We run slurry lines in mines, paper mills and cement works, and need a hand-operated knife gate valve for 6 inch pipe. Valves now in the lines jam on settled solids and wear out too soon.

1. Volume is 600 valves a year. The works cost should stay under 600 dollars.
2. It bolts between ASME B16.5 Class 150 flanges: eight holes for 3/4 inch bolts on a 241.3 mm circle, straddling the centre lines, with flat or 216 mm raised faces. The finished gap is 64 mm. The flanges can be spread to 80 mm for fitting. We don't want loose gaskets.
3. The medium is abrasive slurry in water, free of oil, up to 60 °C and 10 bar. The valve must shut off from either side. It is used fully open or fully shut.
4. Open, it leaves a clear round passage of at least 130 mm.
5. It must still shut after weeks standing open. A little slurry may escape while it moves, if a G1/2 pipe can lead it away. Nothing may leak at rest.
6. One person works it by handwheel, clockwise to shut, with at most 250 N at the rim and 50 turns. It stays where it is left. A 300 N pull on a jammed valve must damage nothing.
7. Our 8 mm lock pins must block it both open and shut.
8. Neighbouring lines leave 350 mm across the pipe and 900 mm above its axis, in any position.
9. Two people lift it in, so it may weigh at most 50 kg.
10. In the store it gets set down on its underside. The drain connection must survive that.
11. Our workshop must be able to replace the parts that slurry wears.

# The design

## What the slurry and the operator ask for

At 10 bar the line pushes on the gate over the sealing circle, 168 mm across: 1 N/mm² × π/4 × 168² = 22 kN. That load can come from either side.

Moving the gate means dragging it through rubber under this load. I estimate 11 kN of stem thrust with wet or greased rubber, still to be tested. The jammed case is set by the 300 N pull and comes to 17 kN (worked below). The drive and yoke are sized for 17 kN.

## Keeping solids out of the gate's way

| Choice | Option | Verdict |
|---|---|---|
| Seat | One seat, gate landing in a closed bottom groove | Solids pack the groove while the valve stands open |
| | **Two rubber sleeves, nose to nose, parted by the gate** | Open, they form a plain rubber pipe |
| Body | One casting with a cored slot | The core would be 11 mm thick and 187 mm wide, and tools can't reach the seats inside |
| | **Two equal halves, split at the gate** | One pattern serves both, and everything is milled from open faces |
| Stem | Non-rising, nut on the gate | Saves 195 mm of height, but the thread runs in slurry |
| | **Rising, nut on a yoke** | Thread stays outside the body; its top reaches 807 mm above the axis |

The gate's edge is ground to a wedge, 11° on each face. Open, it waits 85 mm above the axis, just outside the noses' 84 mm radius. A 195 mm stroke takes it to 110 mm below. Full thickness starts 18 mm behind the edge, so it covers the whole seat.

Slurry that escapes during the stroke falls into a space under the gate. About 50 mm remains below the shut edge, and an open G1/2 port drains it. A second, plugged port takes a flush line.

## Sealing to the pipe without gaskets

Each sleeve stands about 2 mm proud of the body. The pipe flange pushes it in until a steel ring under its lip lands in the body. The 2.4 mm of rubber over the ring is then squeezed to 2.0 mm. The ring also stops a raised flange face, which would otherwise sink deeper into the rubber. The displaced rubber swells into a 192 mm room behind the 184 mm seat.

The rubber is natural, 60 Shore A. It resists abrasion well, and the slurry carries no oil to attack it. It serves to about 70 °C, above the 60 °C asked.

The four upper and lower flange holes lie in front of the gate slot, so they are blind and tapped 3/4-10 UNC, 19 mm deep. They end flat, 3.5 mm short of the slot, as a drill's point would break through. The four side holes are 22 mm through.

## A gate that carries 10 bar

The gate is 8 mm stainless 316, resting on acetal guides outside the sleeves. As a plate held at 92 mm radius it sees 1.24 × 1 × (92/8)² = 164 MPa, against a proof stress of about 240 MPa. A 6 mm gate would see 292 MPa. The guides leave 52 mm open at each side, so a pressure test must confirm this.

On about 5,800 mm², as the wedge hangs free of the lower one's end, two guides carry the load at 4 MPa on average. They hold the gate 1 mm clear of the iron.

## 250 N at the rim

The thread is trapezoidal, 22 × 5 mm, left-hand, so clockwise shuts. At friction 0.15 the torque is 11,000 N × 9.75 mm × tan(4.7° + 8.8°) = 26 N·m. On a 282 mm wheel, gripped 130 mm from the axis, that is 200 N. A 220 mm wheel would need 260 N. Turned round, 300 N gives about 17 kN, or 21 kN if grease lowers the friction to 0.10.

- **Lead.** 195/5 gives 39 turns. A 3 mm lead takes 65. A 10 mm lead has a 9.3° angle, above the 8.8° friction angle, and would not hold.
- **Thrust bearings.** A plain collar adds 11,000 × 0.15 × 23.5 mm = 39 N·m and brings the rim to about 500 N. Ball bearings above and below the nut's collar avoid that.
- **Stem.** At 17 kN the fork sees 17,000/105 = 162 MPa beside the pin hole, and the 16.3 mm neck 81 MPa. It buckles at about 73 kN over the 309 mm from pin to nut.

The fork lands on the seal retainer when shut. A stop tube on the stem meets the nut when open.

## Yoke and lockout

Four bent angles carry a 12 mm top plate. Pulled up at 17 kN, the plate sees 165 MPa if the legs hold its ends rigid and 440 MPa if they act as hinges. Pressed down, it is loaded nearer the middle and sees 240 and 550 MPa if the housing above lends no stiffness. I estimate 250 MPa, to be tested, so the yoke is S355. At the working 11 kN these figures fall by a third; at 21 kN the estimate nears 310 of the steel's 355 MPa. The legs' stiffness must be worked out before release, and the plate thickened if it would yield.

Eight tabs on the legs take lock pins through the gate, at two heights 195 mm apart.

## Weight and cost in the body

A plain block, 302 × 320 × 64 mm, would still weigh about 25 kg with all its bores and pockets cut. The other parts exceed 20 kg, so the block would use up nearly all of the 50 kg. The halves are therefore 13 mm webs, thickened only at the flange, the bolts and both ends. The cost aim rules out stainless bodies; epoxy-coated ductile iron does the job, as the sleeves keep slurry off it when open.

## Standing in the store

The stand is only 36 mm deep, as it has to pass between the pipe flanges. Open, the valve has its centre of gravity about 390 mm up by estimate. On the stand alone it would tip at atan(18/390) = 3° and could injure someone.

A flat frame, 298 × 300 × 8 mm, is therefore screwed under the stand as a footing. The centre of gravity then lies about 380 mm above the floor, and the valve tips only at atan(150/380) = 21°. The frame is open in the middle, so the ports and drain screws stay within reach.

The footing comes off for fitting. Its two M6 screws are undone from above, with a spanner put in at the ends of the stand, and the valve is lifted off. It must be held from before the screws are loosened until it is bolted in, and after removal from the line until the footing is screwed on again.

## Materials and processes at 600 a year

| Pieces | Material | Process and what it asks |
|---|---|---|
| Body halves | Ductile iron | Sand cast, milled, drilled: 2° draft, 2.5 mm stock |
| Handwheel | Ductile iron | Sand cast, bored, broached: oval spokes that draw |
| Sleeves | Natural rubber on steel rings | Compression moulded: 0.8 mm added length for shrinkage |
| Rings in the sleeves | S235 | Laser cut, the stiffener rolled and welded; phosphated for bonding |
| Top seal rings | EPDM | Compression moulded: one lip per ring |
| Drain gasket | EPDM sheet | Die cut |
| Gate | Stainless 316 | Laser cut from cold-rolled sheet, drilled, ground, polished |
| Guides | Acetal | Laser cut, countersunk |
| Legs, top plate, tabs | S355 | Laser cut, legs bent, welded, painted |
| Drain plate | S355 | Laser cut, drilled, tapped, painted |
| Retainer, feet, soles | S235 | Laser cut, painted |
| Footing | S235 | Laser cut, drilled, tapped, painted |
| Stem, clevis pin | Stainless 420 | Turned; stem threaded and slotted |
| Stem nut | Phosphor bronze | Turned, threaded, keyway milled |
| Housing, bearing seat, stop tube | S235 | Turned, painted |

Bearings, screws, dowels, key, O-rings, cord, nipples and plug are bought in standard sizes.

## Order of assembly

1. Weld yoke and stand, and screw the footing under the stand. Screw the guides into the halves and close these over cords and dowels.
2. Bolt on the stand, then slide gasket and drain plate through its window and screw them up.
3. Press in the top seal and screw down the retainer.
4. Pin stem to gate, add the stop tube and push the gate through the greased seal.
5. Lower the yoke and bolt it.
6. Add bearing seat, lower bearing, nut, upper bearing and housing, then key, wheel and its two nuts.
7. Wind the gate open, press in the sleeves, fit the nipples and grease the gate before it first parts the sleeves.

## Check against the brief

| Target | Verdict |
|---|---|
| 1. Under 600 dollars | Not costed, which must be done before release; one body pattern, iron and laser-cut plate serve it |
| 2. Flanges, 64 mm gap, 80 mm for fitting | Met: 64 mm, and about 76 mm from a free sleeve to the lower bolts' tips |
| 3. 10 bar from either side | To be tested; 164 MPa in the gate |
| 4. Passage 130 mm | To be tested; 153 mm free, about 150 mm estimated when clamped |
| 5. Shuts after standing; tight at rest | To be tested; drain is G1/2 |
| 6. 250 N | To be tested; 200 N on estimated thrust |
| 6. 50 turns; clockwise; stays put | Met: 39 turns; holds while thread friction exceeds 0.08 |
| 6. 300 N on a jam | To be tested; the top plate is the limit |
| 7. Lock pins | They fit in both positions, in 9 mm holes; holding against a 300 N pull is to be tested. At 17 kN each pin sees 4,250 × 9/50 = 760 MPa in bending, so we must ask for your pins' steel and set the tabs closer if it is weaker |
| 8. 350 and 900 mm | Met: 312 and 807 mm |
| 9. 50 kg | To be weighed; estimate 40 kg, or 42 kg with the footing |
| 10. Set down safely | Drain met on the footing: the drain plate's screw heads stay 29 mm off the floor; any drain pipe comes off first. Tipping, at 21° or an 80 N push, stays open |
| 11. Replaceable wear parts | Met: sleeves pull out at the flange faces, gate and top seal once the yoke is off, guides once the halves are parted |

Trade-offs and open points:

- The top seal has no take-up, and the yoke comes off to change it.
- Dry sleeves need far more thrust than greased ones. It must be measured after a long stand; if the rim then needs over 250 N, the noses must press less.
- The guides see a local peak near 35 MPa by estimate and will bed in. Creep at 60 °C is to be tested; if it goes on, they need more area.
- Two hands or a bar on a jammed gate can bend the top plate. If you expect such pulls, it must be thicker.
- Sleeve shrinkage and set rest on handbook values; the first mouldings must be measured.
- The bolt bosses are thicker than the web that feeds them. They are cast against chills, and the first ones get sectioned.
- Even on its footing, a push of about 80 N at the wheel tips the valve. The wheel is turned only while the valve is held or bolted in. The footing must grow wider, unless your store can strap the valve; we have to ask.

design.py (build123d, millimetres) builds the pieces and their assembly, and ends with product, the parts list, where each made piece names the folder of its shop programs. Its other words: bodies: what moves as one, the first standing still; joins: how the copies of a body hold; joints: a tree, each at 0 in the pose drawn; holds_by: the pair that keeps a setting, or hand, or load; stops: copies that meet at the end of a range; couples: gears, screws, belts and cables; order: each copy with the way it comes from, and how far; show: about six seconds of the product at work; stands: false if it is held, hung or bolted down; mounted: what a wall, door or bench holds; bends: pressed aside as the other moves; in_place: wound, tied or threaded where it sits; yearly: how many are made in a year; spec: the ratings, loads, sizes and flows of such a product. Part 1 of 2:

FILE: design.py
"""Slurry knife gate valve, DN150, 10 bar, with handwheel and rising stem; drawn shut."""
import math

from build123d import *


# Heights above the floor, with the valve on its footing
BORE_Z = 208
PLATE_Z = 702  # underside of the yoke's top plate
LOCK_Z = 405  # holes of the lower lockout tabs
STROKE = 195

# Flange face: ASME B16.5, 6 inch, Class 150
FLANGE_D, BOLT_CIRCLE, FACE_D = 279.4, 241.3, 216
PLAIN_D = 22
TAP_D, TAP_PITCH, TAP_DRILL = 19.05, 2.54, 16.5  # 3/4-10 UNC
TAP_DEPTH, TAP_DRILL_DEPTH = 19, 23

# Body half; its thicknesses count from the joint face
BODY_H = 160  # from the bore to the top and to the bottom
FLANGE_T, WEB_T = 32, 13  # 64 face to face between the pipe flanges
SEAT_D, RECESS_D, RECESS_DEPTH = 184, 216.6, 6  # seat for the sleeve and its lip
ROOM_D, ROOM_Z, ROOM_CHAMFER = 192, 18, 3.5  # room for the squeezed sleeve to swell into
DOWEL_X, DOWEL_D, DOWEL_L, DOWEL_DEPTH = 120, 8, 20, 11  # dowels keep pocket and end faces in line across the joint
EAR_X, EAR_Y, EAR_KNEE, EAR_R, WAIST_X = 151, 157, 112, 10, 131
BOLT_X, BOLT_Y, BOLT_HOLE = 132, 138, 17
BOSS_D, BOSS_T = 30, 15
CHEST_W, CHEST_T, CHEST_R = 224, 21, 12
RIB_X, RIB_Y, RIB_R = 80, 20, 8
DRAIN_RIB_Y, DRAIN_RIB_R, PAD_T = 24, 7.5, 30  # the drain screws pass outside the stand
NIPPLE_X, NIPPLE_Y = 52, 144
DRAFT, BLEND, STOCK = 2, 2, 2.5
SLOT_W, SLOT_T = 187, 5.5  # gate slot
POCKET_W, POCKET_T, POCKET_H, POCKET_R = 202, 12, 28, 9  # seal pocket
DRAIN_T, DRAIN_H = 12, 34  # drain space
CORD_X, CORD_D, CORD_W, CORD_DEPTH = 97, 2.5, 3.2, 1.9  # each half carries the joint's seal on one side
M6_DEPTH, M6_DRILL_DEPTH, M6_HOLE = 17, 20, 6.6

# Sleeve, 60 Shore A. A flat or raised pipe flange pushes it in by 2 mm, until the face ring lands in the recess;
# the open bore is then 150, and the nose presses on the shut gate with 6 kN
SLEEVE_SHRINK = 0.8  # drawn at its mould's length, which it loses again as it cools
BORE_D, BORE_CREASE, SLEEVE_L = 155, 20, 34 + SLEEVE_SHRINK
FACE_GROOVES, GROOVE_W, GROOVE_DEPTH = (164, 180, 197), 2.4, 1.4
NOSE_BORE, NOSE_D, NOSE_H, NOSE_R, NOSE_PRESS, SLEEVE_GRIP = 153, 168, 8, 3, 0.2, 0.4
RING_D, RING_T, RING_H, RING_Z, RING_PIN_Z, RING_PIN_D = 174, 3, 10, 8, 14, 2.5
FACE_RING_T, FACE_SKIN = 4, 2.4  # the rubber over the face ring is the gasket, squeezed 17%

# Gate guides: the line pressure presses the gate on them, 1 mm clear of the iron
GUIDE_D, GUIDE_Z, GUIDE_T, GUIDE_TIP, GUIDE_PLAY, BED_R = 216, 4.5, 5, 26, 0.3, 8
GUIDE_CIRCLE, GUIDE_ANGLE, GUIDE_SINK = 200, 40, 1
M4_DEPTH, M4_DRILL_DEPTH, M4_HOLE, M4_HEAD = 8, 10, 4.5, 8.96

# Gate
GATE_W, GATE_TOP, PIN_Z = 186, 408, 394
GATE_T, GATE_EDGE, WEDGE, LAND, EYE_R, GATE_CHAMFER = 8, 98, 11, 1, 17, 0.5  # cold-rolled sheet, within 0.2 of its thickness
LOCK_X, LOCK_D, LUG_R = 81.5, 9, 10  # locked by an 8 mm pin on each side

# Top seal and bottom cover
SEAL_SQUEEZE, SEAL_GRIP, SEAL_PRESS = 0.7, 0.4, 0.2  # on the gate, in the pocket and under the retainer
WIPER_Z, WIPER_LAND, WIPER_ROOT = 5, 1, 5
GREASE_SIDE, GREASE_END, GREASE_HOLE = 2.5, 1, 3
RETAINER_T, DRAIN_PLATE_T = 10, 8
GASKET_T, GASKET_GAP = 2, 1.6
PORT_X, PORT_D, PORT_PITCH, PORT_DRILL, PLUG_L = 55, 20.955, 1.814, 19, 10  # G1/2, ISO 228: a plugged flush port and an open drain port

# Stand: two foot plates and a sole in three lengths; its ears spring over the bosses
FOOT_T, FOOT_EAR_R, FOOT_BAR, WINDOW_W, WINDOW_H, WINDOW_R = 3, 17, 14, 248, 33, 20
SOLE_GAP = 36  # a pipe passes through to each port

# Footing for the store: a flat frame, screwed under the stand from above; it comes off for fitting
FOOTING_W, FOOTING_D, FOOTING_T, FOOTING_BAR, FOOTING_R, FOOTING_SCREW_X = 298, 300, 8, 30, 10, 134

# Yoke; its legs spring over the bosses and take up what welding moves
LEG_X, LEG_W, LEG_T, LEG_R, LEG_Z = 115, 41, 5, 7.5, 326
LEG_CORNER, LEG_TOE, LEG_SLOPE = 13, 14, 39
PLATE_W, PLATE_D, PLATE_T, PLATE_HOLE, PLATE_SCREW_HOLE = 312, 112, 12, 48, 12
TAB_X, TAB_H, TAB_R = 71, 24, 6
TAB_T, TAB_LAP = 8, 24

# Stem: Tr22x5 left-hand, ISO 2904; 200 N at the rim give the 11 kN that move the gate at 10 bar; a full pull of 300 N gives 17 kN
STEM_D, LEAD, ROOT_D, NUT_MINOR, NUT_MAJOR, FLANK, ROOT_W = 22, 5, 16.5, 17, 22.5, 15, 1.8
FORK_D, FORK_TOP, PIN_HEAD_D, PIN_HEAD_T = 25.5, 425, 14, 3
FORK_SLOT, FORK_DEPTH, PIN_HOLE = GATE_T + 0.6, 34, 12
PIN_D, PIN_L, PIN_CROSS, SPLIT_PIN_D = 11.9, 30, 26.5, 2
THREAD_Z, RELIEF_L, STEM_TOP = 503, 10, 820
TUBE_D, TUBE_BORE, TUBE_L = 30, 22.5, 83

# Nut housing
HOUSING_FLANGE_D, HOUSING_FLANGE_T, HOUSING_D, HOUSING_H, HOUSING_CIRCLE = 122, 13, 71, 44, 100  # the screws' tips stand above the flange
HOUSING_BORE, END_FLOAT = 61, 0.3  # the bearings lie free and centre on their balls
HOUSING_NIPPLE_Z, NIPPLE_PROUD = 21, 0.5
BASE_D, BASE_T, SPIGOT_D, SPIGOT_L = 60.9, 4, 47.5, 10  # the bearing seat closes the housing and centres it in the top plate
O_RING_BORE, O_RING_CORD, O_GROOVE_D, O_GROOVE_W, O_LEAD_IN = 36, 2, 36.7, 2.7, 0.8

# Thrust ball bearing 51108
BEARING_BORE, BEARING_OD, BEARING_H, BEARING_CLEAR, BALL_D, BALL_TRACK = 40, 60, 13, 42, 7.144, 25

# Stem nut
COLLAR_D, COLLAR_T, JOURNAL_D, SEAT_L, NUT_THREAD_L, NUT_CLEAR = 54, 8, 39.9, 6, 45, 23
HUB_BORE, KEY_W, KEY_H, KEY_L, KEY_IN_NUT, KEY_IN_HUB = 36, 8, 7, 18, 4, 3.3  # key DIN 6885, one size down as the nut is hollow
LOCK_THREAD, LOCK_PITCH, LOCK_RELIEF_D, LOCK_RELIEF_L = 30, 1.5, 27.7, 3
LOCKNUT_AF, LOCKNUT_T, NUT_TOP = 46, 12, 808

# Handwheel; its heights count from the hub's underside
WHEEL_D, RIM_W, RIM_H, RIM_R, RIM_Z = 282, 22, 18, 8, 26
HUB_D, HUB_H = 56, 22
SPOKES, SPOKE_W, SPOKE_H, SPOKE_Z, SPOKE_KNEES, SPOKE_BEND = 5, 20, 14, 8.5, (44, 110), 30
GRIPS, GRIP_R, GRIP_DEPTH = 35, 20, 1.2
FLUTE_R, FLUTE_DEPTH = 6, 2
WHEEL_TURN = -5.5

# Washers
SMALL_WASHER_T, WASHER_T, LOCK_WASHER_T = 1.6, 2, 2.2

# Worked out from the sizes above
BODY_TOP, BODY_BOTTOM = BORE_Z + BODY_H, BORE_Z - BODY_H
LIP_Z = SLEEVE_L - FACE_SKIN - FACE_RING_T
BED_Z = GUIDE_Z + GUIDE_T
SEAL_H = POCKET_H / 2 + SEAL_PRESS
FORK_Z = BODY_TOP + RETAINER_T  # shut, the fork lands on the retainer
NUT_Z = FORK_TOP + TUBE_L + STROKE  # open, the stop tube meets the nut
HOUSING_Z = PLATE_Z + PLATE_T
COLLAR_Z = HOUSING_Z + BASE_T + BEARING_H
HOUSING_DEPTH = BASE_T + 2 * BEARING_H + COLLAR_T + END_FLOAT
O_RINGS_Z = (HOUSING_Z, HOUSING_Z + (HOUSING_DEPTH + O_LEAD_IN + HOUSING_H) / 2)
HUB_Z = HOUSING_Z + HOUSING_H + 1
KEY_Z = HUB_Z + (HUB_H - 1) / 2
DRAIN_Z = BODY_BOTTOM - GASKET_GAP - DRAIN_PLATE_T
RIBS = (-RIB_X, 0, RIB_X)
RETAINER_SCREWS = [(x, y) for y in (-RIB_Y, RIB_Y) for x in RIBS]
DRAIN_SCREWS = [(x, y) for y in (-DRAIN_RIB_Y, DRAIN_RIB_Y) for x in RIBS]
GUIDE_SCREWS = [(p.position.X, p.position.Y) for p in PolarLocations(GUIDE_CIRCLE / 2, 2, 90 - GUIDE_ANGLE, 4 * GUIDE_ANGLE)]
BED_HOLES = [(x, way * y) for way in (1, -1) for x, y in GUIDE_SCREWS]
BODY_BOLTS = [(x, y) for y in (-BOLT_Y, BOLT_Y) for x in (-BOLT_X, BOLT_X)]
FLANGE_HOLES = [(p.position.X, p.position.Y) for p in PolarLocations(BOLT_CIRCLE / 2, 8, 22.5)]
PLAIN_HOLES = [(x, y) for x, y in FLANGE_HOLES if abs(x) > abs(y)]
TAPPED_HOLES = [(x, y) for x, y in FLANGE_HOLES if abs(x) < abs(y)]
HOUSING_SCREWS = [(p.position.X, p.position.Y) for p in PolarLocations(HOUSING_CIRCLE / 2, 4, 45)]
UP = (Align.CENTER, Align.CENTER, Align.MIN)
DOWN = (Align.CENTER, Align.CENTER, Align.MAX)


def tan(degrees):
    return math.tan(math.radians(degrees))


def turned(points):
    """A solid of revolution about z, from its half section as (radius, z)."""
    with BuildPart() as solid:
        with BuildSketch(Plane.XZ):
            Polygon(*points, align=None)
        revolve(axis=Axis.Z)
    return solid.part


def chest_outline(ribs=RIBS, rib_y=RIB_Y, rib_r=RIB_R, pad=False):
    """The body seen from its end: a rounded chest with a rib round each screw."""
    with BuildSketch() as outline:
        RectangleRounded(CHEST_W, 2 * CHEST_T, CHEST_R)
        with Locations([(x, 0) for x in ribs]):
            SlotCenterToCenter(2 * rib_y, 2 * rib_r, rotation=90)
        if pad:
            Rectangle(2 * RIB_X, 2 * PAD_T)
        roots = [v for v in outline.vertices() if abs(v.X) < RIB_X + rib_r + 1 and round(abs(v.Y), 3) in (CHEST_T, PAD_T)]
        fillet(roots, BLEND)
    return outline.sketch


def guide_bed(play=0):
    """The sunk field round the bore in which both guides of a half lie."""
    with BuildSketch() as bed:
        Circle(GUIDE_D / 2 - play)
        Rectangle(SLOT_W - 2 * play, GUIDE_D + 2, mode=Mode.INTERSECT)
        fillet(bed.vertices(), BED_R)
    return bed.sketch


def flange_blend(level, width, ways):
    """The cove between the flange and a face of that level and width, above the bore (1) and below it (-1)."""
    r, size = FLANGE_D / 2 - (level + STOCK) * tan(DRAFT) - 0.2, BLEND + 1
    with BuildPart() as cove:
        with BuildSketch(Plane.XZ), Locations((r, level - 0.1)):
            Rectangle(2 * size, 2 * size)
            with Locations((size, size)):
                Circle(size, mode=Mode.SUBTRACT)
        revolve(axis=Axis.Z)
        with BuildSketch(), Locations([(0, way * EAR_KNEE) for way in ways]):
            Rectangle(width, EAR_KNEE)
        extrude(amount=2 * FLANGE_T, mode=Mode.INTERSECT)
    return cove.part


def body_casting():
    """One half as cast, with stock on joint, flange face, bosses and ends; z points away from the joint."""
    joint = Plane.XY.offset(-STOCK)
    with BuildPart() as casting:
        with BuildSketch(joint) as web:
            right = [(EAR_X, -EAR_Y), (EAR_X, -EAR_KNEE), (WAIST_X, 0), (EAR_X, EAR_KNEE), (EAR_X, EAR_Y)]
            Polygon(*right, *[(-x, -y) for x, y in right], align=None)
            fillet([v for v in web.vertices() if abs(v.Y) > 1], EAR_R)
        extrude(amount=WEB_T + STOCK, taper=DRAFT)
        # chest: three ribs above the bore, two ribs and a name pad below
        for way, outline in ((1, chest_outline()), (-1, chest_outline((-RIB_X, RIB_X), DRAIN_RIB_Y, DRAIN_RIB_R, pad=True))):
            with BuildSketch(Plane.XZ):
                add(outline)
            extrude(amount=BODY_H + 2 * STOCK, dir=(0, way, 0))
        with BuildSketch(joint):
            Rectangle(4 * EAR_X, 2 * (BODY_H + STOCK + 1))
        extrude(amount=2 * FLANGE_T, taper=DRAFT, mode=Mode.INTERSECT)
        with BuildSketch(joint):
            Circle(FLANGE_D / 2)
        extrude(amount=FLANGE_T + 2 * STOCK, taper=DRAFT)
        fillet([e for e in casting.edges().filter_by_position(Axis.Z, WEB_T - 0.1, WEB_T + 0.1) if abs(abs(e.center().X) - CHEST_W / 2) < 1 and e.length > 50], BLEND)
        add(flange_blend(WEB_T, 2 * EAR_X, (1, -1)))
        add(flange_blend(CHEST_T, CHEST_W - 2 * CHEST_R, (1, -1)))
        add(flange_blend(PAD_T, 2 * RIB_X, (-1,)))
        with BuildSketch(Plane.XY.offset(WEB_T)):
            with Locations(BODY_BOLTS):
                Circle(BOSS_D / 2)
        extrude(amount=BOSS_T - WEB_T + STOCK, taper=2 * DRAFT)
        fillet(casting.edges(Select.LAST).group_by(Axis.Z)[0], BLEND)
        with BuildSketch(joint):
            Circle(SEAT_D / 2 - STOCK - 1.5)
        extrude(amount=FLANGE_T + 2 * STOCK, taper=-DRAFT, mode=Mode.SUBTRACT)
    return casting.part


def make_body_half():
    with BuildPart() as half:
        add(body_casting())
        Box(4 * EAR_X, 2 * BODY_H, FLANGE_T, align=UP, mode=Mode.INTERSECT)
        with Locations([(x, y, BOSS_T) for x, y in BODY_BOLTS]):
            Cylinder(BOSS_D / 2 + 1, 2 * STOCK, align=UP, mode=Mode.SUBTRACT)
        with Locations((0, 0, FLANGE_T)):
            CounterBoreHole(SEAT_D / 2, RECESS_D / 2, RECESS_DEPTH)
        seat, room = SEAT_D / 2, ROOM_D / 2
        add(turned([(0, ROOM_Z - ROOM_CHAMFER), (seat, ROOM_Z - ROOM_CHAMFER), (seat + ROOM_CHAMFER, ROOM_Z), (room, ROOM_Z), (room, FLANGE_T), (0, FLANGE_T)]), mode=Mode.SUBTRACT)
        # gate slot, guide bed, seal pocket and drain space in the joint face
        Box(SLOT_W, 2 * BODY_H, SLOT_T, align=UP, mode=Mode.SUBTRACT)
        extrude(guide_bed(), BED_Z, mode=Mode.SUBTRACT)
        with Locations([Plane((x, y, BED_Z), z_dir=(0, 0, -1)) for x, y in BED_HOLES]):
            CounterBoreHole(1.65, 2, M4_DEPTH, M4_DRILL_DEPTH)
        with BuildSketch(), Locations((0, BODY_H)):
            RectangleRounded(POCKET_W, 2 * POCKET_H, POCKET_R)
        extrude(amount=POCKET_T, mode=Mode.SUBTRACT)
        with BuildSketch(), Locations((0, -BODY_H)):
            RectangleRounded(SLOT_W, 2 * DRAIN_H, POCKET_R)
        extrude(amount=DRAIN_T, mode=Mode.SUBTRACT)
        with Locations((CORD_X, -POCKET_H / 2, 0)):
            Box(CORD_W, 2 * BODY_H, CORD_DEPTH, align=UP, mode=Mode.SUBTRACT)
        with Locations([Plane((x, 0, 0), z_dir=(0, 0, -1)) for x in (-DOWEL_X, DOWEL_X)]):
            CounterBoreHole(DOWEL_D / 2 - 0.1, DOWEL_D / 2, DOWEL_DEPTH, DOWEL_DEPTH + 1)
        with Locations(BODY_BOLTS):
            Hole(BOLT_HOLE / 2)
        with Locations(PLAIN_HOLES):
            Hole(PLAIN_D / 2)
        with Locations([(x, y, FLANGE_T) for x, y in TAPPED_HOLES]):
            CounterBoreHole(TAP_DRILL / 2, TAP_D / 2, TAP_DEPTH, TAP_DRILL_DEPTH)
        with Locations([(x, NIPPLE_Y) for x in (-NIPPLE_X, NIPPLE_X)]):
            Hole(3)
        for way, z in ((1, RIB_Y), (-1, DRAIN_RIB_Y)):
            with Locations([Plane((x, way * BODY_H, z), z_dir=(0, way, 0)) for x in RIBS]):
                CounterBoreHole(2.5, 3, M6_DEPTH, M6_DRILL_DEPTH)
    return half.part


def guide_outline():
    with BuildSketch() as outline:
        add(guide_bed(GUIDE_PLAY))
        Circle(SEAT_D / 2 + GUIDE_PLAY, mode=Mode.SUBTRACT)
        split(bisect_by=Plane.XZ.offset(-GUIDE_TIP), keep=Keep.BOTTOM)
    return outline.sketch


def make_gate_guide():
    """z counts from the face that the gate slides on."""
    with BuildPart() as guide:
        extrude(guide_outline(), GUIDE_T, dir=(0, 0, 1))
        with Locations([Plane((x, y, 0), z_dir=(0, 0, -1)) for x, y in GUIDE_SCREWS]):
            CounterSinkHole(M4_HOLE / 2, M4_HEAD / 2 + GUIDE_SINK, counter_sink_angle=90)
    return guide.part


def ring_pins():
    """Four pins of the mould carry the stiffener ring from outside, where the body's seat will cover their holes."""
    with BuildPart() as pin:
        with BuildSketch(Plane.YZ.offset((RING_D - RING_T - 1) / 2)), Locations((0, RING_PIN_Z)):
            Circle(RING_PIN_D / 2)
        extrude(amount=FACE_D / 4)
    return [Rot(0, 0, angle) * pin.part for angle in range(0, 360, 90)]


def make_stiffener_ring():
    with BuildPart() as ring:
        Cylinder((RING_D + RING_T) / 2, RING_H, align=UP)
        Hole((RING_D - RING_T) / 2)
        with Locations((0, 0, RING_PIN_Z - RING_Z)), PolarLocations(RING_D / 2, 4):
            Cylinder(RING_PIN_D / 2, 2 * RING_T, rotation=(0, 90, 0), mode=Mode.SUBTRACT)
    return ring.part


def make_face_ring():
    """It carries the flange bolts' load from the pipe flange to the body."""
    with BuildPart() as ring:
        Cylinder(FACE_D / 2, FACE_RING_T, align=UP)
        Hole(ROOM_D / 2)
    return ring.part


def make_sleeve():
    """Its nose presses on the other's at the valve's middle plane, until the gate parts them; drawn free."""
    bore, seat, room, face, skin = BORE_D / 2, (SEAT_D + SLEEVE_GRIP) / 2, ROOM_D / 2, FACE_D / 2, LIP_Z + FACE_RING_T
    with BuildPart() as rubber:
        with BuildSketch(Plane.XZ) as section:
            Polygon((bore, BORE_CREASE), (NOSE_BORE / 2, -NOSE_PRESS), (NOSE_D / 2, -NOSE_PRESS), (seat, NOSE_H), (seat, LIP_Z), (room, LIP_Z),
                    (room, skin), (face, skin), (face, SLEEVE_L), (bore, SLEEVE_L), align=None)
            fillet([v for v in section.vertices() if v.Y < BORE_CREASE - 1 or abs(v.X - seat) < 0.1], NOSE_R)
            fillet(section.vertices().group_by(Axis.Y)[-1], 1.5)
            with Locations([(d / 2, SLEEVE_L - GROOVE_DEPTH + GROOVE_W) for d in FACE_GROOVES]):
                SlotOverall(2 * GROOVE_W, GROOVE_W, rotation=90, mode=Mode.SUBTRACT)
            with Locations((RING_D / 2, RING_Z + RING_H / 2)):
                Rectangle(RING_T, RING_H, mode=Mode.SUBTRACT)
        revolve(axis=Axis.Z)
        add(ring_pins(), mode=Mode.SUBTRACT)
    return rubber.part


def gate_outline():
    """y counts from the gate's edge."""
    top, lock = GATE_TOP - GATE_EDGE, LOCK_Z - GATE_EDGE
    lug = 2 * (GATE_W / 2 - LOCK_X)
    with BuildSketch() as outline:
        Rectangle(GATE_W, top, align=(Align.CENTER, Align.MIN))
        with Locations((-LOCK_X, lock + LUG_R), (LOCK_X, lock + LUG_R)):  # lugs for the lock pins, behind the tabs
            RectangleRounded(lug, 4 * LUG_R, LUG_R - 4, align=(Align.CENTER, Align.MAX))
        with Locations((0, PIN_Z - GATE_EDGE)):  # eye for the clevis pin, inside the fork
            Circle(EYE_R)
        fillet(outline.vertices().group_by(Axis.Y)[0], 3)
    return outline.sketch

def make_gate():
    wedge = (GATE_T - LAND) / 2 / tan(WEDGE)
    with BuildPart() as gate:
        extrude(gate_outline(), GATE_T / 2, both=True)
        with BuildSketch(Plane.YZ):
            Polygon((0, LAND / 2), (0, -LAND / 2), (2 * wedge, LAND / 2 - GATE_T), (LOCK_Z, -GATE_T), (LOCK_Z, GATE_T), (2 * wedge, GATE_T - LAND / 2), align=None)
        extrude(amount=GATE_W, both=True, mode=Mode.INTERSECT)
        with BuildSketch(Plane.XZ) as section:  # the long edges are broken to spare the top seal
            Rectangle(GATE_W, GATE_T)
            chamfer(section.vertices(), GATE_CHAMFER)
        extrude(amount=-LOCK_Z, mode=Mode.INTERSECT)
        with Locations((0, PIN_Z - GATE_EDGE)):
            Hole(PIN_HOLE / 2)
        with Locations([(x, LOCK_Z - GATE_EDGE) for x in (-LOCK_X, LOCK_X)]):
            Hole(LOCK_D / 2)
    return gate.part


def seal_opening():
    """The gate's way through a ring of the top seal, narrow at the lip."""
    groove, lip = (GATE_W + 2 * GREASE_END, GATE_T + 2 * GREASE_SIDE), (GATE_W - 2 * SEAL_SQUEEZE, GATE_T - 2 * SEAL_SQUEEZE)
    levels = (0, *(WIPER_Z + width / 2 for width in (-WIPER_ROOT, -WIPER_LAND, WIPER_LAND, WIPER_ROOT)), SEAL_H)
    with BuildPart() as opening:
        for z, size in zip(levels, (groove, groove, lip, lip, groove, groove)):
            with BuildSketch(Plane.XY.offset(z)):
                Rectangle(*size)
        loft(ruled=True)
    return opening.part

def make_secondary_seal():
    """Two of these rings lie face to face. Their lips wipe the gate, and the nipples fill the groove between the lips all round it."""
    with BuildPart() as seal:  # two rings, as one with both lips would lock on its core
        with BuildSketch(Plane.XZ) as side:
            Rectangle(POCKET_W + 2 * SEAL_GRIP, SEAL_H, align=(Align.CENTER, Align.MIN))
            fillet(side.vertices().group_by(Axis.Y)[0], POCKET_R)
            with Locations((-NIPPLE_X, SEAL_H), (NIPPLE_X, SEAL_H)):
                SlotOverall(2 * GREASE_HOLE, GREASE_HOLE, rotation=90, mode=Mode.SUBTRACT)
        extrude(amount=POCKET_T + SEAL_GRIP, both=True)
        add(seal_opening(), mode=Mode.SUBTRACT)
    return seal.part


def retainer_blank():
    with BuildSketch() as blank:
        add(chest_outline())
        RectangleRounded(SLOT_W + 2, GATE_T + 2, 1.5, mode=Mode.SUBTRACT)
    return blank.sketch


def make_seal_retainer():
    with BuildPart() as retainer:
        extrude(retainer_blank(), RETAINER_T)
        with Locations(RETAINER_SCREWS):
            Hole(M6_HOLE / 2)
    return retainer.part


def drain_outline():
    return chest_outline(RIBS, DRAIN_RIB_Y, DRAIN_RIB_R, pad=True)


def make_drain_plate():
    with BuildPart() as plate:
        extrude(drain_outline(), DRAIN_PLATE_T)
        with Locations(DRAIN_SCREWS):
            Hole(M6_HOLE / 2)
        with Locations((-PORT_X, 0), (PORT_X, 0)):
            Hole(PORT_D / 2)
    return plate.part


def make_drain_gasket():
    with BuildPart() as gasket:
        with BuildSketch():
            add(drain_outline())
            RectangleRounded(SLOT_W, 2 * DRAIN_T, 3, mode=Mode.SUBTRACT)
            with Locations(DRAIN_SCREWS):
                Circle(M6_HOLE / 2, mode=Mode.SUBTRACT)
        extrude(amount=GASKET_T)
    return gasket.part


def make_foot_plate():
    bolt, on_floor = BORE_Z - BOLT_Y - FOOTING_T, (Align.CENTER, Align.MIN)
    with BuildPart() as foot:
        with BuildSketch() as outline:
            Rectangle(2 * (BOLT_X + FOOT_EAR_R), bolt, align=on_floor)
            fillet(outline.vertices().group_by(Axis.Y)[0], 2)
            with Locations((0, FOOT_BAR)):
                Rectangle(2 * (BOLT_X - FOOT_EAR_R), bolt, align=on_floor, mode=Mode.SUBTRACT)
                Rectangle(WINDOW_W, WINDOW_H, align=on_floor, mode=Mode.SUBTRACT)
            fillet(outline.vertices().filter_by_position(Axis.Y, FOOT_BAR - 1, FOOT_BAR + 1), WINDOW_R)
            fillet(outline.vertices().filter_by_position(Axis.Y, FOOT_BAR + WINDOW_H - 1, FOOT_BAR + WINDOW_H + 1), 4)
            with Locations((-BOLT_X, bolt), (BOLT_X, bolt)):
                Circle(FOOT_EAR_R)
                Circle(BOLT_HOLE / 2, mode=Mode.SUBTRACT)
        extrude(amount=FOOT_T)
    return foot.part


def make_foot_sole():
    with BuildPart() as sole:
        Box(2 * PORT_X - SOLE_GAP, 2 * BOSS_T, FOOT_T, align=UP)
        hole_x = FOOTING_SCREW_X - 2 * PORT_X  # at both ends, so that all three soles are alike
        with Locations((-hole_x, 0), (hole_x, 0)):
            Hole(M6_HOLE / 2)
    return sole.part


def make_footing():
    with BuildPart() as footing:
        with BuildSketch():
            RectangleRounded(FOOTING_W, FOOTING_D, FOOTING_R)
            RectangleRounded(FOOTING_W - 2 * FOOTING_BAR, FOOTING_D - 2 * FOOTING_BAR, FOOTING_R, mode=Mode.SUBTRACT)
        extrude(amount=FOOTING_T)
        with Locations((-FOOTING_SCREW_X, 0), (FOOTING_SCREW_X, 0)):
            Hole(3)
    return footing.part


def make_right_leg():
    """A bent angle: x runs outward from its inner edge, y up from its foot, z away from the body."""
    length = PLATE_Z - LEG_Z
    with BuildPart() as leg:
        with BuildSketch(Plane.XZ) as angle:
            inner = LEG_W - LEG_T
            Polygon((0, 0), (LEG_W, 0), (LEG_W, LEG_W), (inner, LEG_W), (inner, LEG_T), (0, LEG_T), align=None)
            fillet(angle.vertices().sort_by_distance((LEG_W, 0))[0], LEG_R + LEG_T)
            fillet(angle.vertices().sort_by_distance((inner, LEG_T))[0], LEG_R)
        extrude(amount=-length)
        foot = leg.edges().group_by(Axis.Y)[0]
        chamfer(foot.sort_by(Axis.X)[0], LEG_CORNER)
        with BuildSketch(Plane.YZ):
            Polygon((0, LEG_TOE), (LEG_SLOPE, LEG_W), (0, LEG_W), align=None)
        extrude(amount=LEG_W, mode=Mode.SUBTRACT)
        with Locations((BOLT_X - LEG_X, BORE_Z + BOLT_Y - LEG_Z)):
            Hole(BOLT_HOLE / 2)
    return leg.part


def make_left_leg():
    return mirror(make_right_leg(), Plane.YZ)


def make_top_plate():
    with BuildPart() as plate:
        with BuildSketch():
            RectangleRounded(PLATE_W, PLATE_D, 2)
            Circle(PLATE_HOLE / 2, mode=Mode.SUBTRACT)
            with Locations(HOUSING_SCREWS):
                Circle(PLATE_SCREW_HOLE / 2, mode=Mode.SUBTRACT)
        extrude(amount=PLATE_T)
    return plate.part


def make_lockout_tab():
    with BuildPart() as tab:
        with BuildSketch() as outline:
            with Locations((TAB_X - LOCK_X, 0)):
                Rectangle(LEG_X + TAB_LAP - TAB_X, TAB_H, align=(Align.MIN, Align.CENTER))
            fillet(outline.vertices().group_by(Axis.X)[0], TAB_R)
            Circle(LOCK_D / 2, mode=Mode.SUBTRACT)
        extrude(amount=TAB_T / 2, both=True)
    return tab.part


def thread_turn(root_d, open_d):
    """One left-hand turn of the trapezoidal groove, rising from z = 0 on +x."""
    root, mouth = root_d / 2, open_d / 2
    wide = ROOT_W / 2 + abs(mouth - root) * tan(FLANK)
    with BuildPart() as groove:
        with BuildLine() as path:
            Helix(LEAD, LEAD, root, lefthand=True)
        with BuildSketch(Plane.XZ):
            Polygon((root, -ROOT_W / 2), (mouth, -wide), (mouth, wide), (root, ROOT_W / 2), align=None)
        sweep(path=path.line, is_frenet=True)
    return groove.part


def stem_profile():
    """z counts from the fork's end."""
    fork, shank, root = FORK_D / 2, STEM_D / 2, ROOT_D / 2
    shoulder, thread, top = FORK_TOP - FORK_Z, THREAD_Z - FORK_Z, STEM_TOP - FORK_Z
    return [(0, 0), (fork - 0.5, 0), (fork, 0.5), (fork, shoulder), (shank, shoulder), (shank, thread - RELIEF_L), (root - 0.1, thread - RELIEF_L),
            (root - 0.1, thread), (shank, thread), (shank, top - 3), (shank - 3, top), (0, top)]


def make_stem():
    groove = thread_turn(ROOT_D, STEM_D + 1)
    with BuildPart() as stem:
        add(turned(stem_profile()))
        Box(2 * FORK_D, FORK_SLOT, FORK_DEPTH, align=UP, mode=Mode.SUBTRACT)
        with Locations(Plane.XZ * Pos(0, PIN_Z - FORK_Z)):
            Hole(PIN_HOLE / 2)
        with Locations([(0, 0, z - FORK_Z) for z in range(THREAD_Z - LEAD, STEM_TOP + LEAD, LEAD)]):
            add(groove, mode=Mode.SUBTRACT)
    return stem.part


def make_clevis_pin():
    with BuildPart() as pin:
        Cylinder(PIN_D / 2, PIN_L, align=DOWN)
        Cylinder(PIN_HEAD_D / 2, PIN_HEAD_T, align=UP)
        chamfer(pin.edges().group_by(Axis.Z)[0] + pin.edges().group_by(Axis.Z)[-1], 1)
        with Locations(Plane.YZ * Pos(0, -PIN_CROSS)):
            Hole(SPLIT_PIN_D / 2)
    return pin.part


def make_stop_tube():
    with BuildPart() as tube:
        Cylinder(TUBE_D / 2, TUBE_L, align=UP)
        chamfer(tube.edges().filter_by(GeomType.CIRCLE), 1)
        Hole(TUBE_BORE / 2)
    return tube.part


def nut_profile():
    """The stem nut's outside as (radius, z), from its lower end."""
    journal, seat, collar, hub, thread, relief = (d / 2 for d in (JOURNAL_D, BEARING_BORE, COLLAR_D, HUB_BORE - 0.04, LOCK_THREAD, LOCK_RELIEF_D))
    low, high, shoulder, neck = COLLAR_Z, COLLAR_Z + COLLAR_T, HUB_Z, HUB_Z + HUB_H - 1
    points = [(journal - 1, NUT_Z), (journal, NUT_Z + 1), (journal, low - SEAT_L - 1), (seat, low - SEAT_L), (seat, low), (collar, low),
              (collar, high), (seat, high), (seat, high + SEAT_L), (journal, high + SEAT_L + 1), (journal, shoulder), (hub, shoulder), (hub, neck),
              (relief, neck), (relief, neck + LOCK_RELIEF_L), (thread, neck + LOCK_RELIEF_L), (thread, NUT_TOP - 1.5), (thread - 1.5, NUT_TOP)]
    return [(r, z - NUT_Z) for r, z in points]


def make_stem_nut():
    length, groove = NUT_TOP - NUT_Z, thread_turn(NUT_MAJOR, NUT_MINOR - 1)
    bore = [(NUT_CLEAR / 2, length), (NUT_CLEAR / 2, NUT_THREAD_L), (NUT_MINOR / 2, NUT_THREAD_L), (NUT_MINOR / 2, 0)]
    with BuildPart() as nut:
        add(turned(nut_profile() + bore))
        with Locations([(0, 0, (k - 1.5) * LEAD) for k in range(NUT_THREAD_L // LEAD + 2)]):
            add(groove, mode=Mode.SUBTRACT)
        with BuildSketch(Plane.YZ.offset(HUB_BORE / 2 - KEY_IN_NUT)), Locations((0, KEY_Z - NUT_Z)):
            SlotOverall(KEY_L, KEY_W, rotation=90)
        extrude(amount=KEY_H, mode=Mode.SUBTRACT)
        with BuildSketch(Plane.XZ), Locations([(O_GROOVE_D / 2, z - NUT_Z) for z in O_RINGS_Z]):
            Rectangle(O_RING_CORD, O_GROOVE_W, align=(Align.MIN, Align.CENTER))
        revolve(axis=Axis.Z, mode=Mode.SUBTRACT)
        with BuildSketch(Plane.XZ), Locations((0, COLLAR_Z + COLLAR_T / 2 - NUT_Z)):  # leads the housing's grease to the thread
            Circle(GREASE_HOLE / 2)
        extrude(amount=-COLLAR_D, mode=Mode.SUBTRACT)
    return nut.part


def housing_profile():
    """The housing's outside as (radius, z), from its flange's underside."""
    flange, barrel = HOUSING_FLANGE_D / 2, HOUSING_D / 2
    return [(flange - 0.5, 0), (flange, 0.5), (flange, HOUSING_FLANGE_T - 0.5), (flange - 0.5, HOUSING_FLANGE_T), (barrel, HOUSING_FLANGE_T),
            (barrel, HOUSING_H - 1), (barrel - 1, HOUSING_H)]


def housing_bore():
    """Its inside, from the top: the nut's guide, and the room for both bearings and their grease."""
    guide, room = BEARING_BORE / 2, HOUSING_BORE / 2
    return [(guide, HOUSING_H), (guide, HOUSING_DEPTH + O_LEAD_IN), (guide + O_LEAD_IN / 2, HOUSING_DEPTH), (room, HOUSING_DEPTH), (room, 0.5), (room + 0.5, 0)]


def make_nut_housing():
    with BuildPart() as housing:
        add(turned(housing_profile() + housing_bore()))
        with Locations(HOUSING_SCREWS):
            Hole(5)
        with Locations(Plane((0, HOUSING_D / 2, HOUSING_NIPPLE_Z), z_dir=(0, 1, 0))):
            Cylinder(3, HOUSING_D / 4, mode=Mode.SUBTRACT)
    return housing.part


def make_bearing_seat():
    """z counts from the top plate's upper face."""
    guide, base, spigot = BEARING_BORE / 2, BASE_D / 2, SPIGOT_D / 2
    return turned([(guide, -SPIGOT_L), (spigot - 0.5, -SPIGOT_L), (spigot, 0.5 - SPIGOT_L), (spigot, 0), (base, 0), (base, BASE_T),
                   (guide + O_LEAD_IN / 2, BASE_T), (guide, BASE_T - O_LEAD_IN)])


def wheel_casting():
    """The handwheel as cast, with a solid hub and stock on both its faces."""
    rim = (WHEEL_D - RIM_W) / 2
    with BuildPart() as spoke:
        with BuildLine(Plane.XZ) as path:
            FilletPolyline((HUB_BORE / 2, SPOKE_Z), (SPOKE_KNEES[0], SPOKE_Z), (SPOKE_KNEES[1], RIM_Z), (rim, RIM_Z), radius=SPOKE_BEND)
        with BuildSketch(Plane.YZ.offset(HUB_BORE / 2)), Locations((0, SPOKE_Z)):
            Ellipse(SPOKE_W / 2, SPOKE_H / 2)
        sweep(path=path.line)
    with BuildPart() as wheel:
        with BuildSketch(Plane.XZ):
            with Locations((rim, RIM_Z)):
                RectangleRounded(RIM_W, RIM_H, RIM_R)
            with BuildLine():
                barrel = ThreePointArc((HUB_D / 2 - 1, -STOCK), (HUB_D / 2, SPOKE_Z), (HUB_D / 2 - 2, HUB_H + STOCK))
                Polyline(barrel @ 1, (0, HUB_H + STOCK), (0, -STOCK), barrel @ 0)
            make_face()
        revolve(axis=Axis.Z)
        with PolarLocations(0, SPOKES):
            add(spoke.part)
        roots = [e for e in wheel.edges().filter_by(GeomType.BSPLINE) if not HUB_D / 2 + 1 < math.hypot(e.center().X, e.center().Y) < rim - RIM_W / 2 - 0.1]
        fillet(roots, BLEND + 1)
        # a flute under the rim, and finger grips round its lower outer edge
        with Locations((0, 0, RIM_Z - RIM_H / 2 + FLUTE_DEPTH - FLUTE_R)):
            Torus(rim, FLUTE_R, mode=Mode.SUBTRACT)
        reach = (RIM_R + GRIP_R - GRIP_DEPTH) / math.sqrt(2)
        with Locations((0, 0, RIM_Z - RIM_H / 2 + RIM_R - reach)), PolarLocations(WHEEL_D / 2 - RIM_R + reach, GRIPS, 180 / GRIPS):
            Sphere(GRIP_R, mode=Mode.SUBTRACT)
    return wheel.part


def make_handwheel():
    with BuildPart() as wheel:
        add(wheel_casting())
        with Locations((0, 0, HUB_H), (0, 0, -2 * STOCK)):
            Cylinder(HUB_D / 2 + 4, 2 * STOCK, align=UP, mode=Mode.SUBTRACT)
        Hole(HUB_BORE / 2)
        Box(HUB_BORE / 2 + KEY_IN_HUB, KEY_W, HUB_H, align=(Align.MIN, Align.CENTER, Align.MIN), mode=Mode.SUBTRACT)
    return wheel.part


# Bought parts


def hexagon(across, height):
    """A hexagon with both ends chamfered, standing on z = 0."""
    flat, bevel = across / 2, across * 0.062
    with BuildPart() as prism:
        with BuildSketch():
            RegularPolygon(flat, 6, major_radius=False)
        extrude(amount=height)
        add(turned([(0, 0), (flat, 0), (1.2 * flat, bevel), (1.2 * flat, height - bevel), (flat, height), (0, height)]), mode=Mode.INTERSECT)
    return prism.part


def make_hex_screw(d, length, across, head):
    with BuildPart() as screw:
        Cylinder(d / 2, length, align=DOWN)
        chamfer(screw.edges().group_by(Axis.Z)[0], 0.6)
        add(hexagon(across, head))
    return screw.part


def make_hex_nut(d, across, height):
    with BuildPart() as nut:
        add(hexagon(across, height))
        Hole(d / 2)
    return nut.part


def make_cap_screw(d, length, head_d, socket):
    with BuildPart() as screw:
        Cylinder(d / 2, length, align=DOWN)
        Cylinder(head_d / 2, d, align=UP)
        chamfer(screw.edges().group_by(Axis.Z)[0] + screw.edges().group_by(Axis.Z)[-1], 0.5)
        with BuildSketch(Plane.XY.offset(d)):
            RegularPolygon(socket / 2, 6, major_radius=False)
        extrude(amount=-0.55 * d, mode=Mode.SUBTRACT)
    return screw.part


def make_countersunk_screw(d, length, head_d, socket):
    with BuildPart() as screw:
        add(turned([(0, 0), (0, -length), (0.4 * d, -length), (d / 2, 0.1 * d - length), (d / 2, (d - head_d) / 2), (head_d / 2, 0)]))
        with BuildSketch():
            RegularPolygon(socket / 2, 6, major_radius=False)
        extrude(amount=-0.44 * d, mode=Mode.SUBTRACT)
    return screw.part


def make_o_ring():
    with BuildPart() as ring:
        Torus((O_RING_BORE + O_RING_CORD) / 2, O_RING_CORD / 2)
    return ring.part


def make_washer(bore, outside, thick, split=False):
    with BuildPart() as washer:
        Cylinder(outside / 2, thick, align=UP)
        Hole(bore / 2)
        if split:
            with Locations(Location((outside / 2, 0, thick / 2), (30, 0, 0))):
                Box(outside / 2, 0.5, 4 * thick, mode=Mode.SUBTRACT)
    return washer.part


def make_grease_nipple():
    with BuildPart() as nipple:
        add(turned([(1.25, -5.5), (2.4, -5.5), (3, -4.9), (3, 3), (2.45, 4.4), (2.45, 5.8), (3.25, 6.8), (3.25, 7.9), (1.6, 10.5), (1, 10.5), (1, 10), (0, 10), (0, 0), (1.25, 0)]))
        with BuildSketch():
            RegularPolygon(3.5, 6, major_radius=False)
        extrude(amount=3)
    return nipple.part


def make_flush_plug():
    with BuildPart() as plug:
        Cylinder(PORT_D / 2, PLUG_L, align=DOWN)
        chamfer(plug.edges().filter_by(GeomType.CIRCLE), 1)
        with BuildSketch():
            RegularPolygon(5, 6, major_radius=False)
        extrude(amount=-5, mode=Mode.SUBTRACT)
    return plug.part


def make_dowel():
    with BuildPart() as dowel:
        Cylinder(DOWEL_D / 2, DOWEL_L, align=UP)
        chamfer(dowel.edges().filter_by(GeomType.CIRCLE), 0.8)
    return dowel.part


def make_split_pin():
    """Its legs run along x through the clevis pin and are bent apart behind it."""
    with BuildPart() as pin:
        with BuildSketch():
            with Locations((-PIN_D / 2 - 1.9, 0)):
                Circle(1.75)
                Circle(0.9, mode=Mode.SUBTRACT)
            Rectangle(PIN_D + 1.6, 1.4)
            for side in (1, -1):
                with Locations(Location((PIN_D / 2 + 0.5, side * 0.35), side * 60)):
                    Rectangle(3.5, 0.7, align=(Align.MIN, Align.CENTER))
        extrude(amount=0.6, both=True)
    return pin.part


def make_key():
    with BuildPart() as key:
        with BuildSketch():
            SlotOverall(KEY_L, KEY_W)
        extrude(amount=KEY_H)
        chamfer(key.edges().group_by(Axis.Z)[0] + key.edges().group_by(Axis.Z)[-1], 0.3)
    return key.part


def bearing_washer(bore, outside):
    with BuildPart() as washer:
        Cylinder(outside / 2, (BEARING_H - 0.55 * BALL_D) / 2, align=UP)
        Hole(bore / 2)
        fillet(washer.edges().group_by(Axis.Z)[0], 0.6)
    return washer.part


def make_bearing_housing_washer():
    """The fixed part of a thrust bearing."""
    with BuildPart() as fixed:
        add(bearing_washer(BEARING_CLEAR, BEARING_OD))
        with Locations((0, 0, BEARING_H / 2)):
            Torus(BALL_TRACK, BALL_D / 2)
    return fixed.part


def make_bearing_shaft_washer():
    with BuildPart() as washer:
        add(bearing_washer(BEARING_BORE, BEARING_OD - 0.2))
        with Locations((0, 0, BEARING_H / 2 + 0.02 * BALL_D - 0.02)):
            Torus(BALL_TRACK, 0.52 * BALL_D, mode=Mode.SUBTRACT)
    return washer.part


def make_body_cord():
    """It runs from the drain gasket up into the top seal."""
    with BuildPart() as cord:
        Cylinder(CORD_D / 2, 2 * BODY_H - POCKET_H + 3, align=UP)
    return cord.part


if __name__ == "__main__":
    front, flip = Rot(90, 0, 0), Rot(180, 0, 0)
    sides = (front, Rot(0, 0, 180) * front)  # x across, y up, z away from the valve's middle plane
    bore = [side * Pos(0, BORE_Z) for side in sides]  # the back repeats the front
    clamp = [BOSS_T + FOOT_T] * 2 + [BOSS_T + LEG_T] * 2
    guides = [place * Rot(0, 0, a) * Pos(0, 0, GUIDE_Z) for place in bore for a in (0, 180)]
    bearings = (Pos(0, 0, HOUSING_Z + BASE_T), Pos(0, 0, HOUSING_Z + HOUSING_DEPTH) * flip)
    wheel, pin = Rot(0, 0, WHEEL_TURN), front * Pos(0, PIN_Z, FORK_D / 2) * Rot(0, 0, -90)

    half, sleeve, ring, foot, tab = make_body_half(), make_sleeve(), make_stiffener_ring(), make_foot_plate(), make_lockout_tab()
    right_leg, left_leg, nipple, sole, seal = make_right_leg(), make_left_leg(), make_grease_nipple(), make_foot_sole(), make_secondary_seal()

    face_ring, guide, guide_screw, o_ring = make_face_ring(), make_gate_guide(), make_countersunk_screw(4, 10, M4_HEAD, 2.5), make_o_ring()
    body_bolt, body_nut = make_hex_screw(16, 60, 24, 10), make_hex_nut(16, 24, 16)
    retainer_screw, drain_screw, housing_screw = make_hex_screw(6, 20, 10, 4), make_cap_screw(6, 25, 10, 5), make_hex_screw(10, 35, 16, 6.4)
    small_washer, small_lock = make_washer(6.4, 12, SMALL_WASHER_T), make_washer(6.1, 11.8, SMALL_WASHER_T, split=True)
    washer, lock_washer = make_washer(10.5, 20, WASHER_T), make_washer(10.2, 18.1, LOCK_WASHER_T, split=True)
    wheel_nut, cord, dowel = make_hex_nut(LOCK_THREAD, LOCKNUT_AF, LOCKNUT_T), make_body_cord(), make_dowel()
    housing_washer, shaft_washer = make_bearing_housing_washer(), make_bearing_shaft_washer()
    footing_screw = make_hex_screw(6, 12, 10, 4)

    assembly = Compound(children=[
        *[place * half for place in bore],  # Body half
        *[place * Pos(CORD_X, -BODY_H, CORD_DEPTH / 2) * Rot(-90, 0, 0) * cord for place in bore],  # Body cord
        *[bore[0] * Pos(x, 0, -DOWEL_L / 2) * dowel for x in (-DOWEL_X, DOWEL_X)],  # Dowel
        *[place * guide for place in guides],  # Gate guide
        *[place * Pos(x, y, GUIDE_SINK) * flip * guide_screw for place in guides for x, y in GUIDE_SCREWS],  # Guide screw
        *[place * sleeve for place in bore],  # Sleeve
        *[place * Pos(0, 0, LIP_Z) * face_ring for place in bore],  # Face ring
        *[place * Pos(0, 0, RING_Z) * ring for place in bore],  # Stiffener ring
        *[side * Pos(0, FOOTING_T, BOSS_T) * foot for side in sides],  # Foot plate
        *[Pos(2 * PORT_X * k, 0, FOOTING_T) * sole for k in (-1, 0, 1)],  # Foot sole

        *[bore[0] * Pos(x, y, -t) * flip * body_bolt for (x, y), t in zip(BODY_BOLTS, clamp)],  # Body bolt
        *[bore[0] * Pos(x, y, t) * Rot(0, 0, a) * body_nut for (x, y), t, a in zip(BODY_BOLTS, clamp, (30, 30, 15, 0))],  # Body nut
        *[place * Pos(x, NIPPLE_Y, CHEST_T) * nipple for place in bore for x in (-NIPPLE_X, NIPPLE_X)],  # Grease nipple
        Pos(0, HOUSING_D / 2 + NIPPLE_PROUD, HOUSING_Z + HOUSING_NIPPLE_Z) * Rot(-90, 0, 0) * nipple,  # Grease nipple-5
        Pos(0, 0, BODY_BOTTOM - (GASKET_GAP + GASKET_T) / 2) * make_drain_gasket(),  # Drain gasket-1
        Pos(0, 0, DRAIN_Z) * make_drain_plate(),  # Drain plate-1
        *[Pos(x, y, DRAIN_Z) * flip * small_washer for x, y in DRAIN_SCREWS],  # Drain washer
        *[Pos(x, y, DRAIN_Z - SMALL_WASHER_T) * flip * small_lock for x, y in DRAIN_SCREWS],  # Small lock washer
        *[Pos(x, y, DRAIN_Z - 2 * SMALL_WASHER_T) * flip * drain_screw for x, y in DRAIN_SCREWS],  # Drain screw
        Pos(-PORT_X, 0, DRAIN_Z + DRAIN_PLATE_T - PLUG_L) * flip * make_flush_plug(),  # Flush plug-1
        *[Pos(0, 0, BODY_TOP - POCKET_H / 2) * way * Pos(0, 0, -SEAL_H) * seal for way in (Pos(), flip)],  # Secondary seal
        Pos(0, 0, BODY_TOP) * make_seal_retainer(),  # Seal retainer-1
        *[Pos(x, y, FORK_Z) * small_lock for x, y in RETAINER_SCREWS],  # Small lock washer
        *[Pos(x, y, FORK_Z + SMALL_WASHER_T) * retainer_screw for x, y in RETAINER_SCREWS],  # Retainer screw
        front * Pos(0, GATE_EDGE) * make_gate(),  # Gate-1
        Pos(0, 0, FORK_Z) * make_stem(),  # Stem-1
        pin * make_clevis_pin(),  # Clevis pin-1
        pin * Pos(0, 0, -PIN_CROSS) * make_split_pin(),  # Split pin-1
        Pos(0, 0, FORK_TOP) * make_stop_tube(),  # Stop tube-1
        *[side * Pos(LEG_X, LEG_Z, BOSS_T) * right_leg for side in sides],  # Right leg
        *[side * Pos(-LEG_X, LEG_Z, BOSS_T) * left_leg for side in sides],  # Left leg
        *[side * Pos(0, z, BOSS_T - TAB_T / 2) * Rot(0, 0, a) * Pos(LOCK_X, 0) * tab for a in (0, 180) for side in sides for z in (LOCK_Z, LOCK_Z + STROKE)],  # Lockout tab
        Pos(0, 0, PLATE_Z) * make_top_plate(),  # Top plate-1
        Pos(0, 0, HOUSING_Z) * make_bearing_seat(),  # Bearing seat-1
        *[place * housing_washer for place in bearings],  # Bearing housing washer
        *[place * Pos(0, 0, BEARING_H) * flip * shaft_washer for place in bearings],  # Bearing shaft washer
        wheel * Pos(0, 0, NUT_Z) * make_stem_nut(),  # Stem nut-1
        *[Pos(0, 0, z) * o_ring for z in O_RINGS_Z],  # Nut O-ring
        Pos(0, 0, HOUSING_Z) * make_nut_housing(),  # Nut housing-1
        *[Pos(x, y, PLATE_Z) * flip * washer for x, y in HOUSING_SCREWS],  # Housing washer
        *[Pos(x, y, PLATE_Z - WASHER_T) * flip * lock_washer for x, y in HOUSING_SCREWS],  # Housing lock washer
        *[Pos(x, y, PLATE_Z - WASHER_T - LOCK_WASHER_T) * flip * housing_screw for x, y in HOUSING_SCREWS],  # Housing screw
        wheel * Pos(HUB_BORE / 2 - KEY_IN_NUT, 0, KEY_Z) * Rot(0, 90, 0) * make_key(),  # Key-1
        wheel * Pos(0, 0, HUB_Z) * make_handwheel(),  # Handwheel-1
        *[Pos(0, 0, HUB_Z + HUB_H + k * LOCKNUT_T) * Rot(0, 0, a) * wheel_nut for k, a in enumerate((-5, 38))],  # Wheel nut
        make_footing(),  # Footing-1
        *[Pos(x, 0, FOOTING_T + FOOT_T) * small_lock for x in (-FOOTING_SCREW_X, FOOTING_SCREW_X)],  # Small lock washer
        *[Pos(x, 0, FOOTING_T + FOOT_T + SMALL_WASHER_T) * footing_screw for x in (-FOOTING_SCREW_X, FOOTING_SCREW_X)],  # Footing screw
    ])

RED, STAINLESS = "#a8352a paint", "stainless steel"  # the paint is a two-coat epoxy
STEEL, STRONG_STEEL = "mild steel S235", "structural steel S355"
STEM_STEEL = "stainless steel 420"  # 13% chromium bar, quenched and tempered as sold
BEARING = "single-direction ball thrust bearing, 40 x 60 x 13"
TURNS = STROKE / LEAD


def made(name, material, finish):
    return {name: {"folder": name.lower().replace(" ", "_"), "material": material, "finish": finish}}


def bought(name, sold_as, finish=STAINLESS, material="stainless steel 304", **more):
    return {name: {"bought": sold_as, "finish": finish, "material": material, **more}}


def thread(male, d, pitch, start, end, **more):
    return [{"male": male, "d": d, "pitch": pitch, "from": [0, 0, start], "to": [0, 0, end], **more}]


def copies(name, *numbers):
    return [f"{name}-{n}" for n in numbers]


def put(names, way, travel, **more):
    return {"put": names, "from": way, "travel": travel, **more}


ABOVE, BELOW, FRONT, BACK = [0, 0, 1], [0, 0, -1], [0, -1, 0], [0, 1, 0]
SIX, FOUR = range(1, 7), range(1, 5)
LEG_TABS = {"Right leg-1": (1, 2), "Right leg-2": (3, 4), "Left leg-1": (5, 6), "Left leg-2": (7, 8)}

product = {
    "name": "Slurry knife gate valve DN150",
    "yearly": 600,
    "pieces": {
        **made("Body half", "ductile iron", RED),
        **made("Sleeve", "rubber NR", "black rubber"),
        **made("Stiffener ring", STEEL, "phosphated steel"),
        **made("Face ring", STEEL, "phosphated steel"),
        **made("Gate guide", "acetal (POM)", "black plastic"),
        **made("Gate", "stainless steel 316", "polished stainless steel"),
        **made("Secondary seal", "rubber EPDM", "black rubber"),
        **made("Seal retainer", STEEL, RED),
        **made("Drain gasket", "rubber EPDM", "black rubber"),
        **made("Drain plate", STRONG_STEEL, RED),
        **made("Foot plate", STEEL, RED),
        **made("Foot sole", STEEL, RED),
        **made("Footing", STEEL, RED),
        **made("Right leg", STRONG_STEEL, RED),
        **made("Left leg", STRONG_STEEL, RED),
        **made("Lockout tab", STRONG_STEEL, RED),
        **made("Top plate", STRONG_STEEL, RED),
        **made("Stem", STEM_STEEL, STAINLESS),
        **made("Clevis pin", STEM_STEEL, STAINLESS),
        **made("Stop tube", STEEL, RED),
        **made("Stem nut", "phosphor bronze", "bronze"),
        **made("Nut housing", STEEL, RED),
        **made("Bearing seat", STEEL, RED),
        **made("Handwheel", "ductile iron", RED),
        **bought("Body cord", "O-ring cord 2.5, EPDM, cut to length", "black rubber", "rubber EPDM", grams=2),
        **bought("Body bolt", "ISO4017 M16x60"),
        **bought("Body nut", "all-metal prevailing torque nut M16, DIN 980 V, stainless, waxed", grams=36, threads=thread(False, 16, 2, 0, 16)),
        **bought("Dowel", "ISO2338 8x20"),
        **bought("Retainer screw", "ISO4017 M6x20"),
        **bought("Footing screw", "ISO4017 M6x12"),
        **bought("Guide screw", "ISO10642 M4x10"),
        **bought("Nut O-ring", "ORING 36x2", "black rubber", "rubber NBR"),
        **bought("Drain washer", "ISO7089 M6"),
        **bought("Small lock washer", "spring lock washer M6, DIN 127 B, 6.1 x 11.8 x 1.6", grams=0.8),
        **bought("Drain screw", "ISO4762 M6x25"),
        **bought("Housing screw", "ISO4017 M10x35"),
        **bought("Housing washer", "ISO7089 M10"),
        **bought("Housing lock washer", "spring lock washer M10, DIN 127 B, 10.2 x 18.1 x 2.2", grams=2.6),
        **bought("Split pin", "opened split pin ISO1234 2 x 16, in 12 mm pin, stainless", grams=0.4),
        **bought("Grease nipple", "grease nipple M6 taper, DIN 71412 A, straight, stainless", grams=3.1, threads=thread(True, 6, 1, -5.5, 0, taper="1:16")),
        **bought("Flush plug", "taper screw plug DIN906 R1/2, stainless, hexagon socket 10", grams=22, threads=thread(True, PORT_D, PORT_PITCH, 0, -PLUG_L, taper="1:16")),
        **bought("Key", "parallel key DIN6885 A 8 x 7 x 18, steel C45", "bright steel", "steel C45", grams=7),
        **bought("Wheel nut", "thin hexagon nut M30x1.5, DIN 936, 46 across flats", "blackened steel", "steel C45", grams=95,
                 threads=thread(False, LOCK_THREAD, LOCK_PITCH, 0, LOCKNUT_T)),
        **bought("Bearing housing washer", BEARING, "ground steel", "bearing steel 100Cr6", grams=74),
        **bought("Bearing shaft washer", BEARING, "ground steel", "bearing steel 100Cr6", grams=46),
    },
    "bodies": {
        "frame": ["Body half-1"],
        "wheel": ["Stem nut-1", "Key-1", "Handwheel-1", *copies("Wheel nut", 1, 2), *copies("Bearing shaft washer", 1, 2), *copies("Nut O-ring", 1, 2)],
        "gate": ["Gate-1", "Stem-1", "Clevis pin-1", "Split pin-1", "Stop tube-1"],
    },
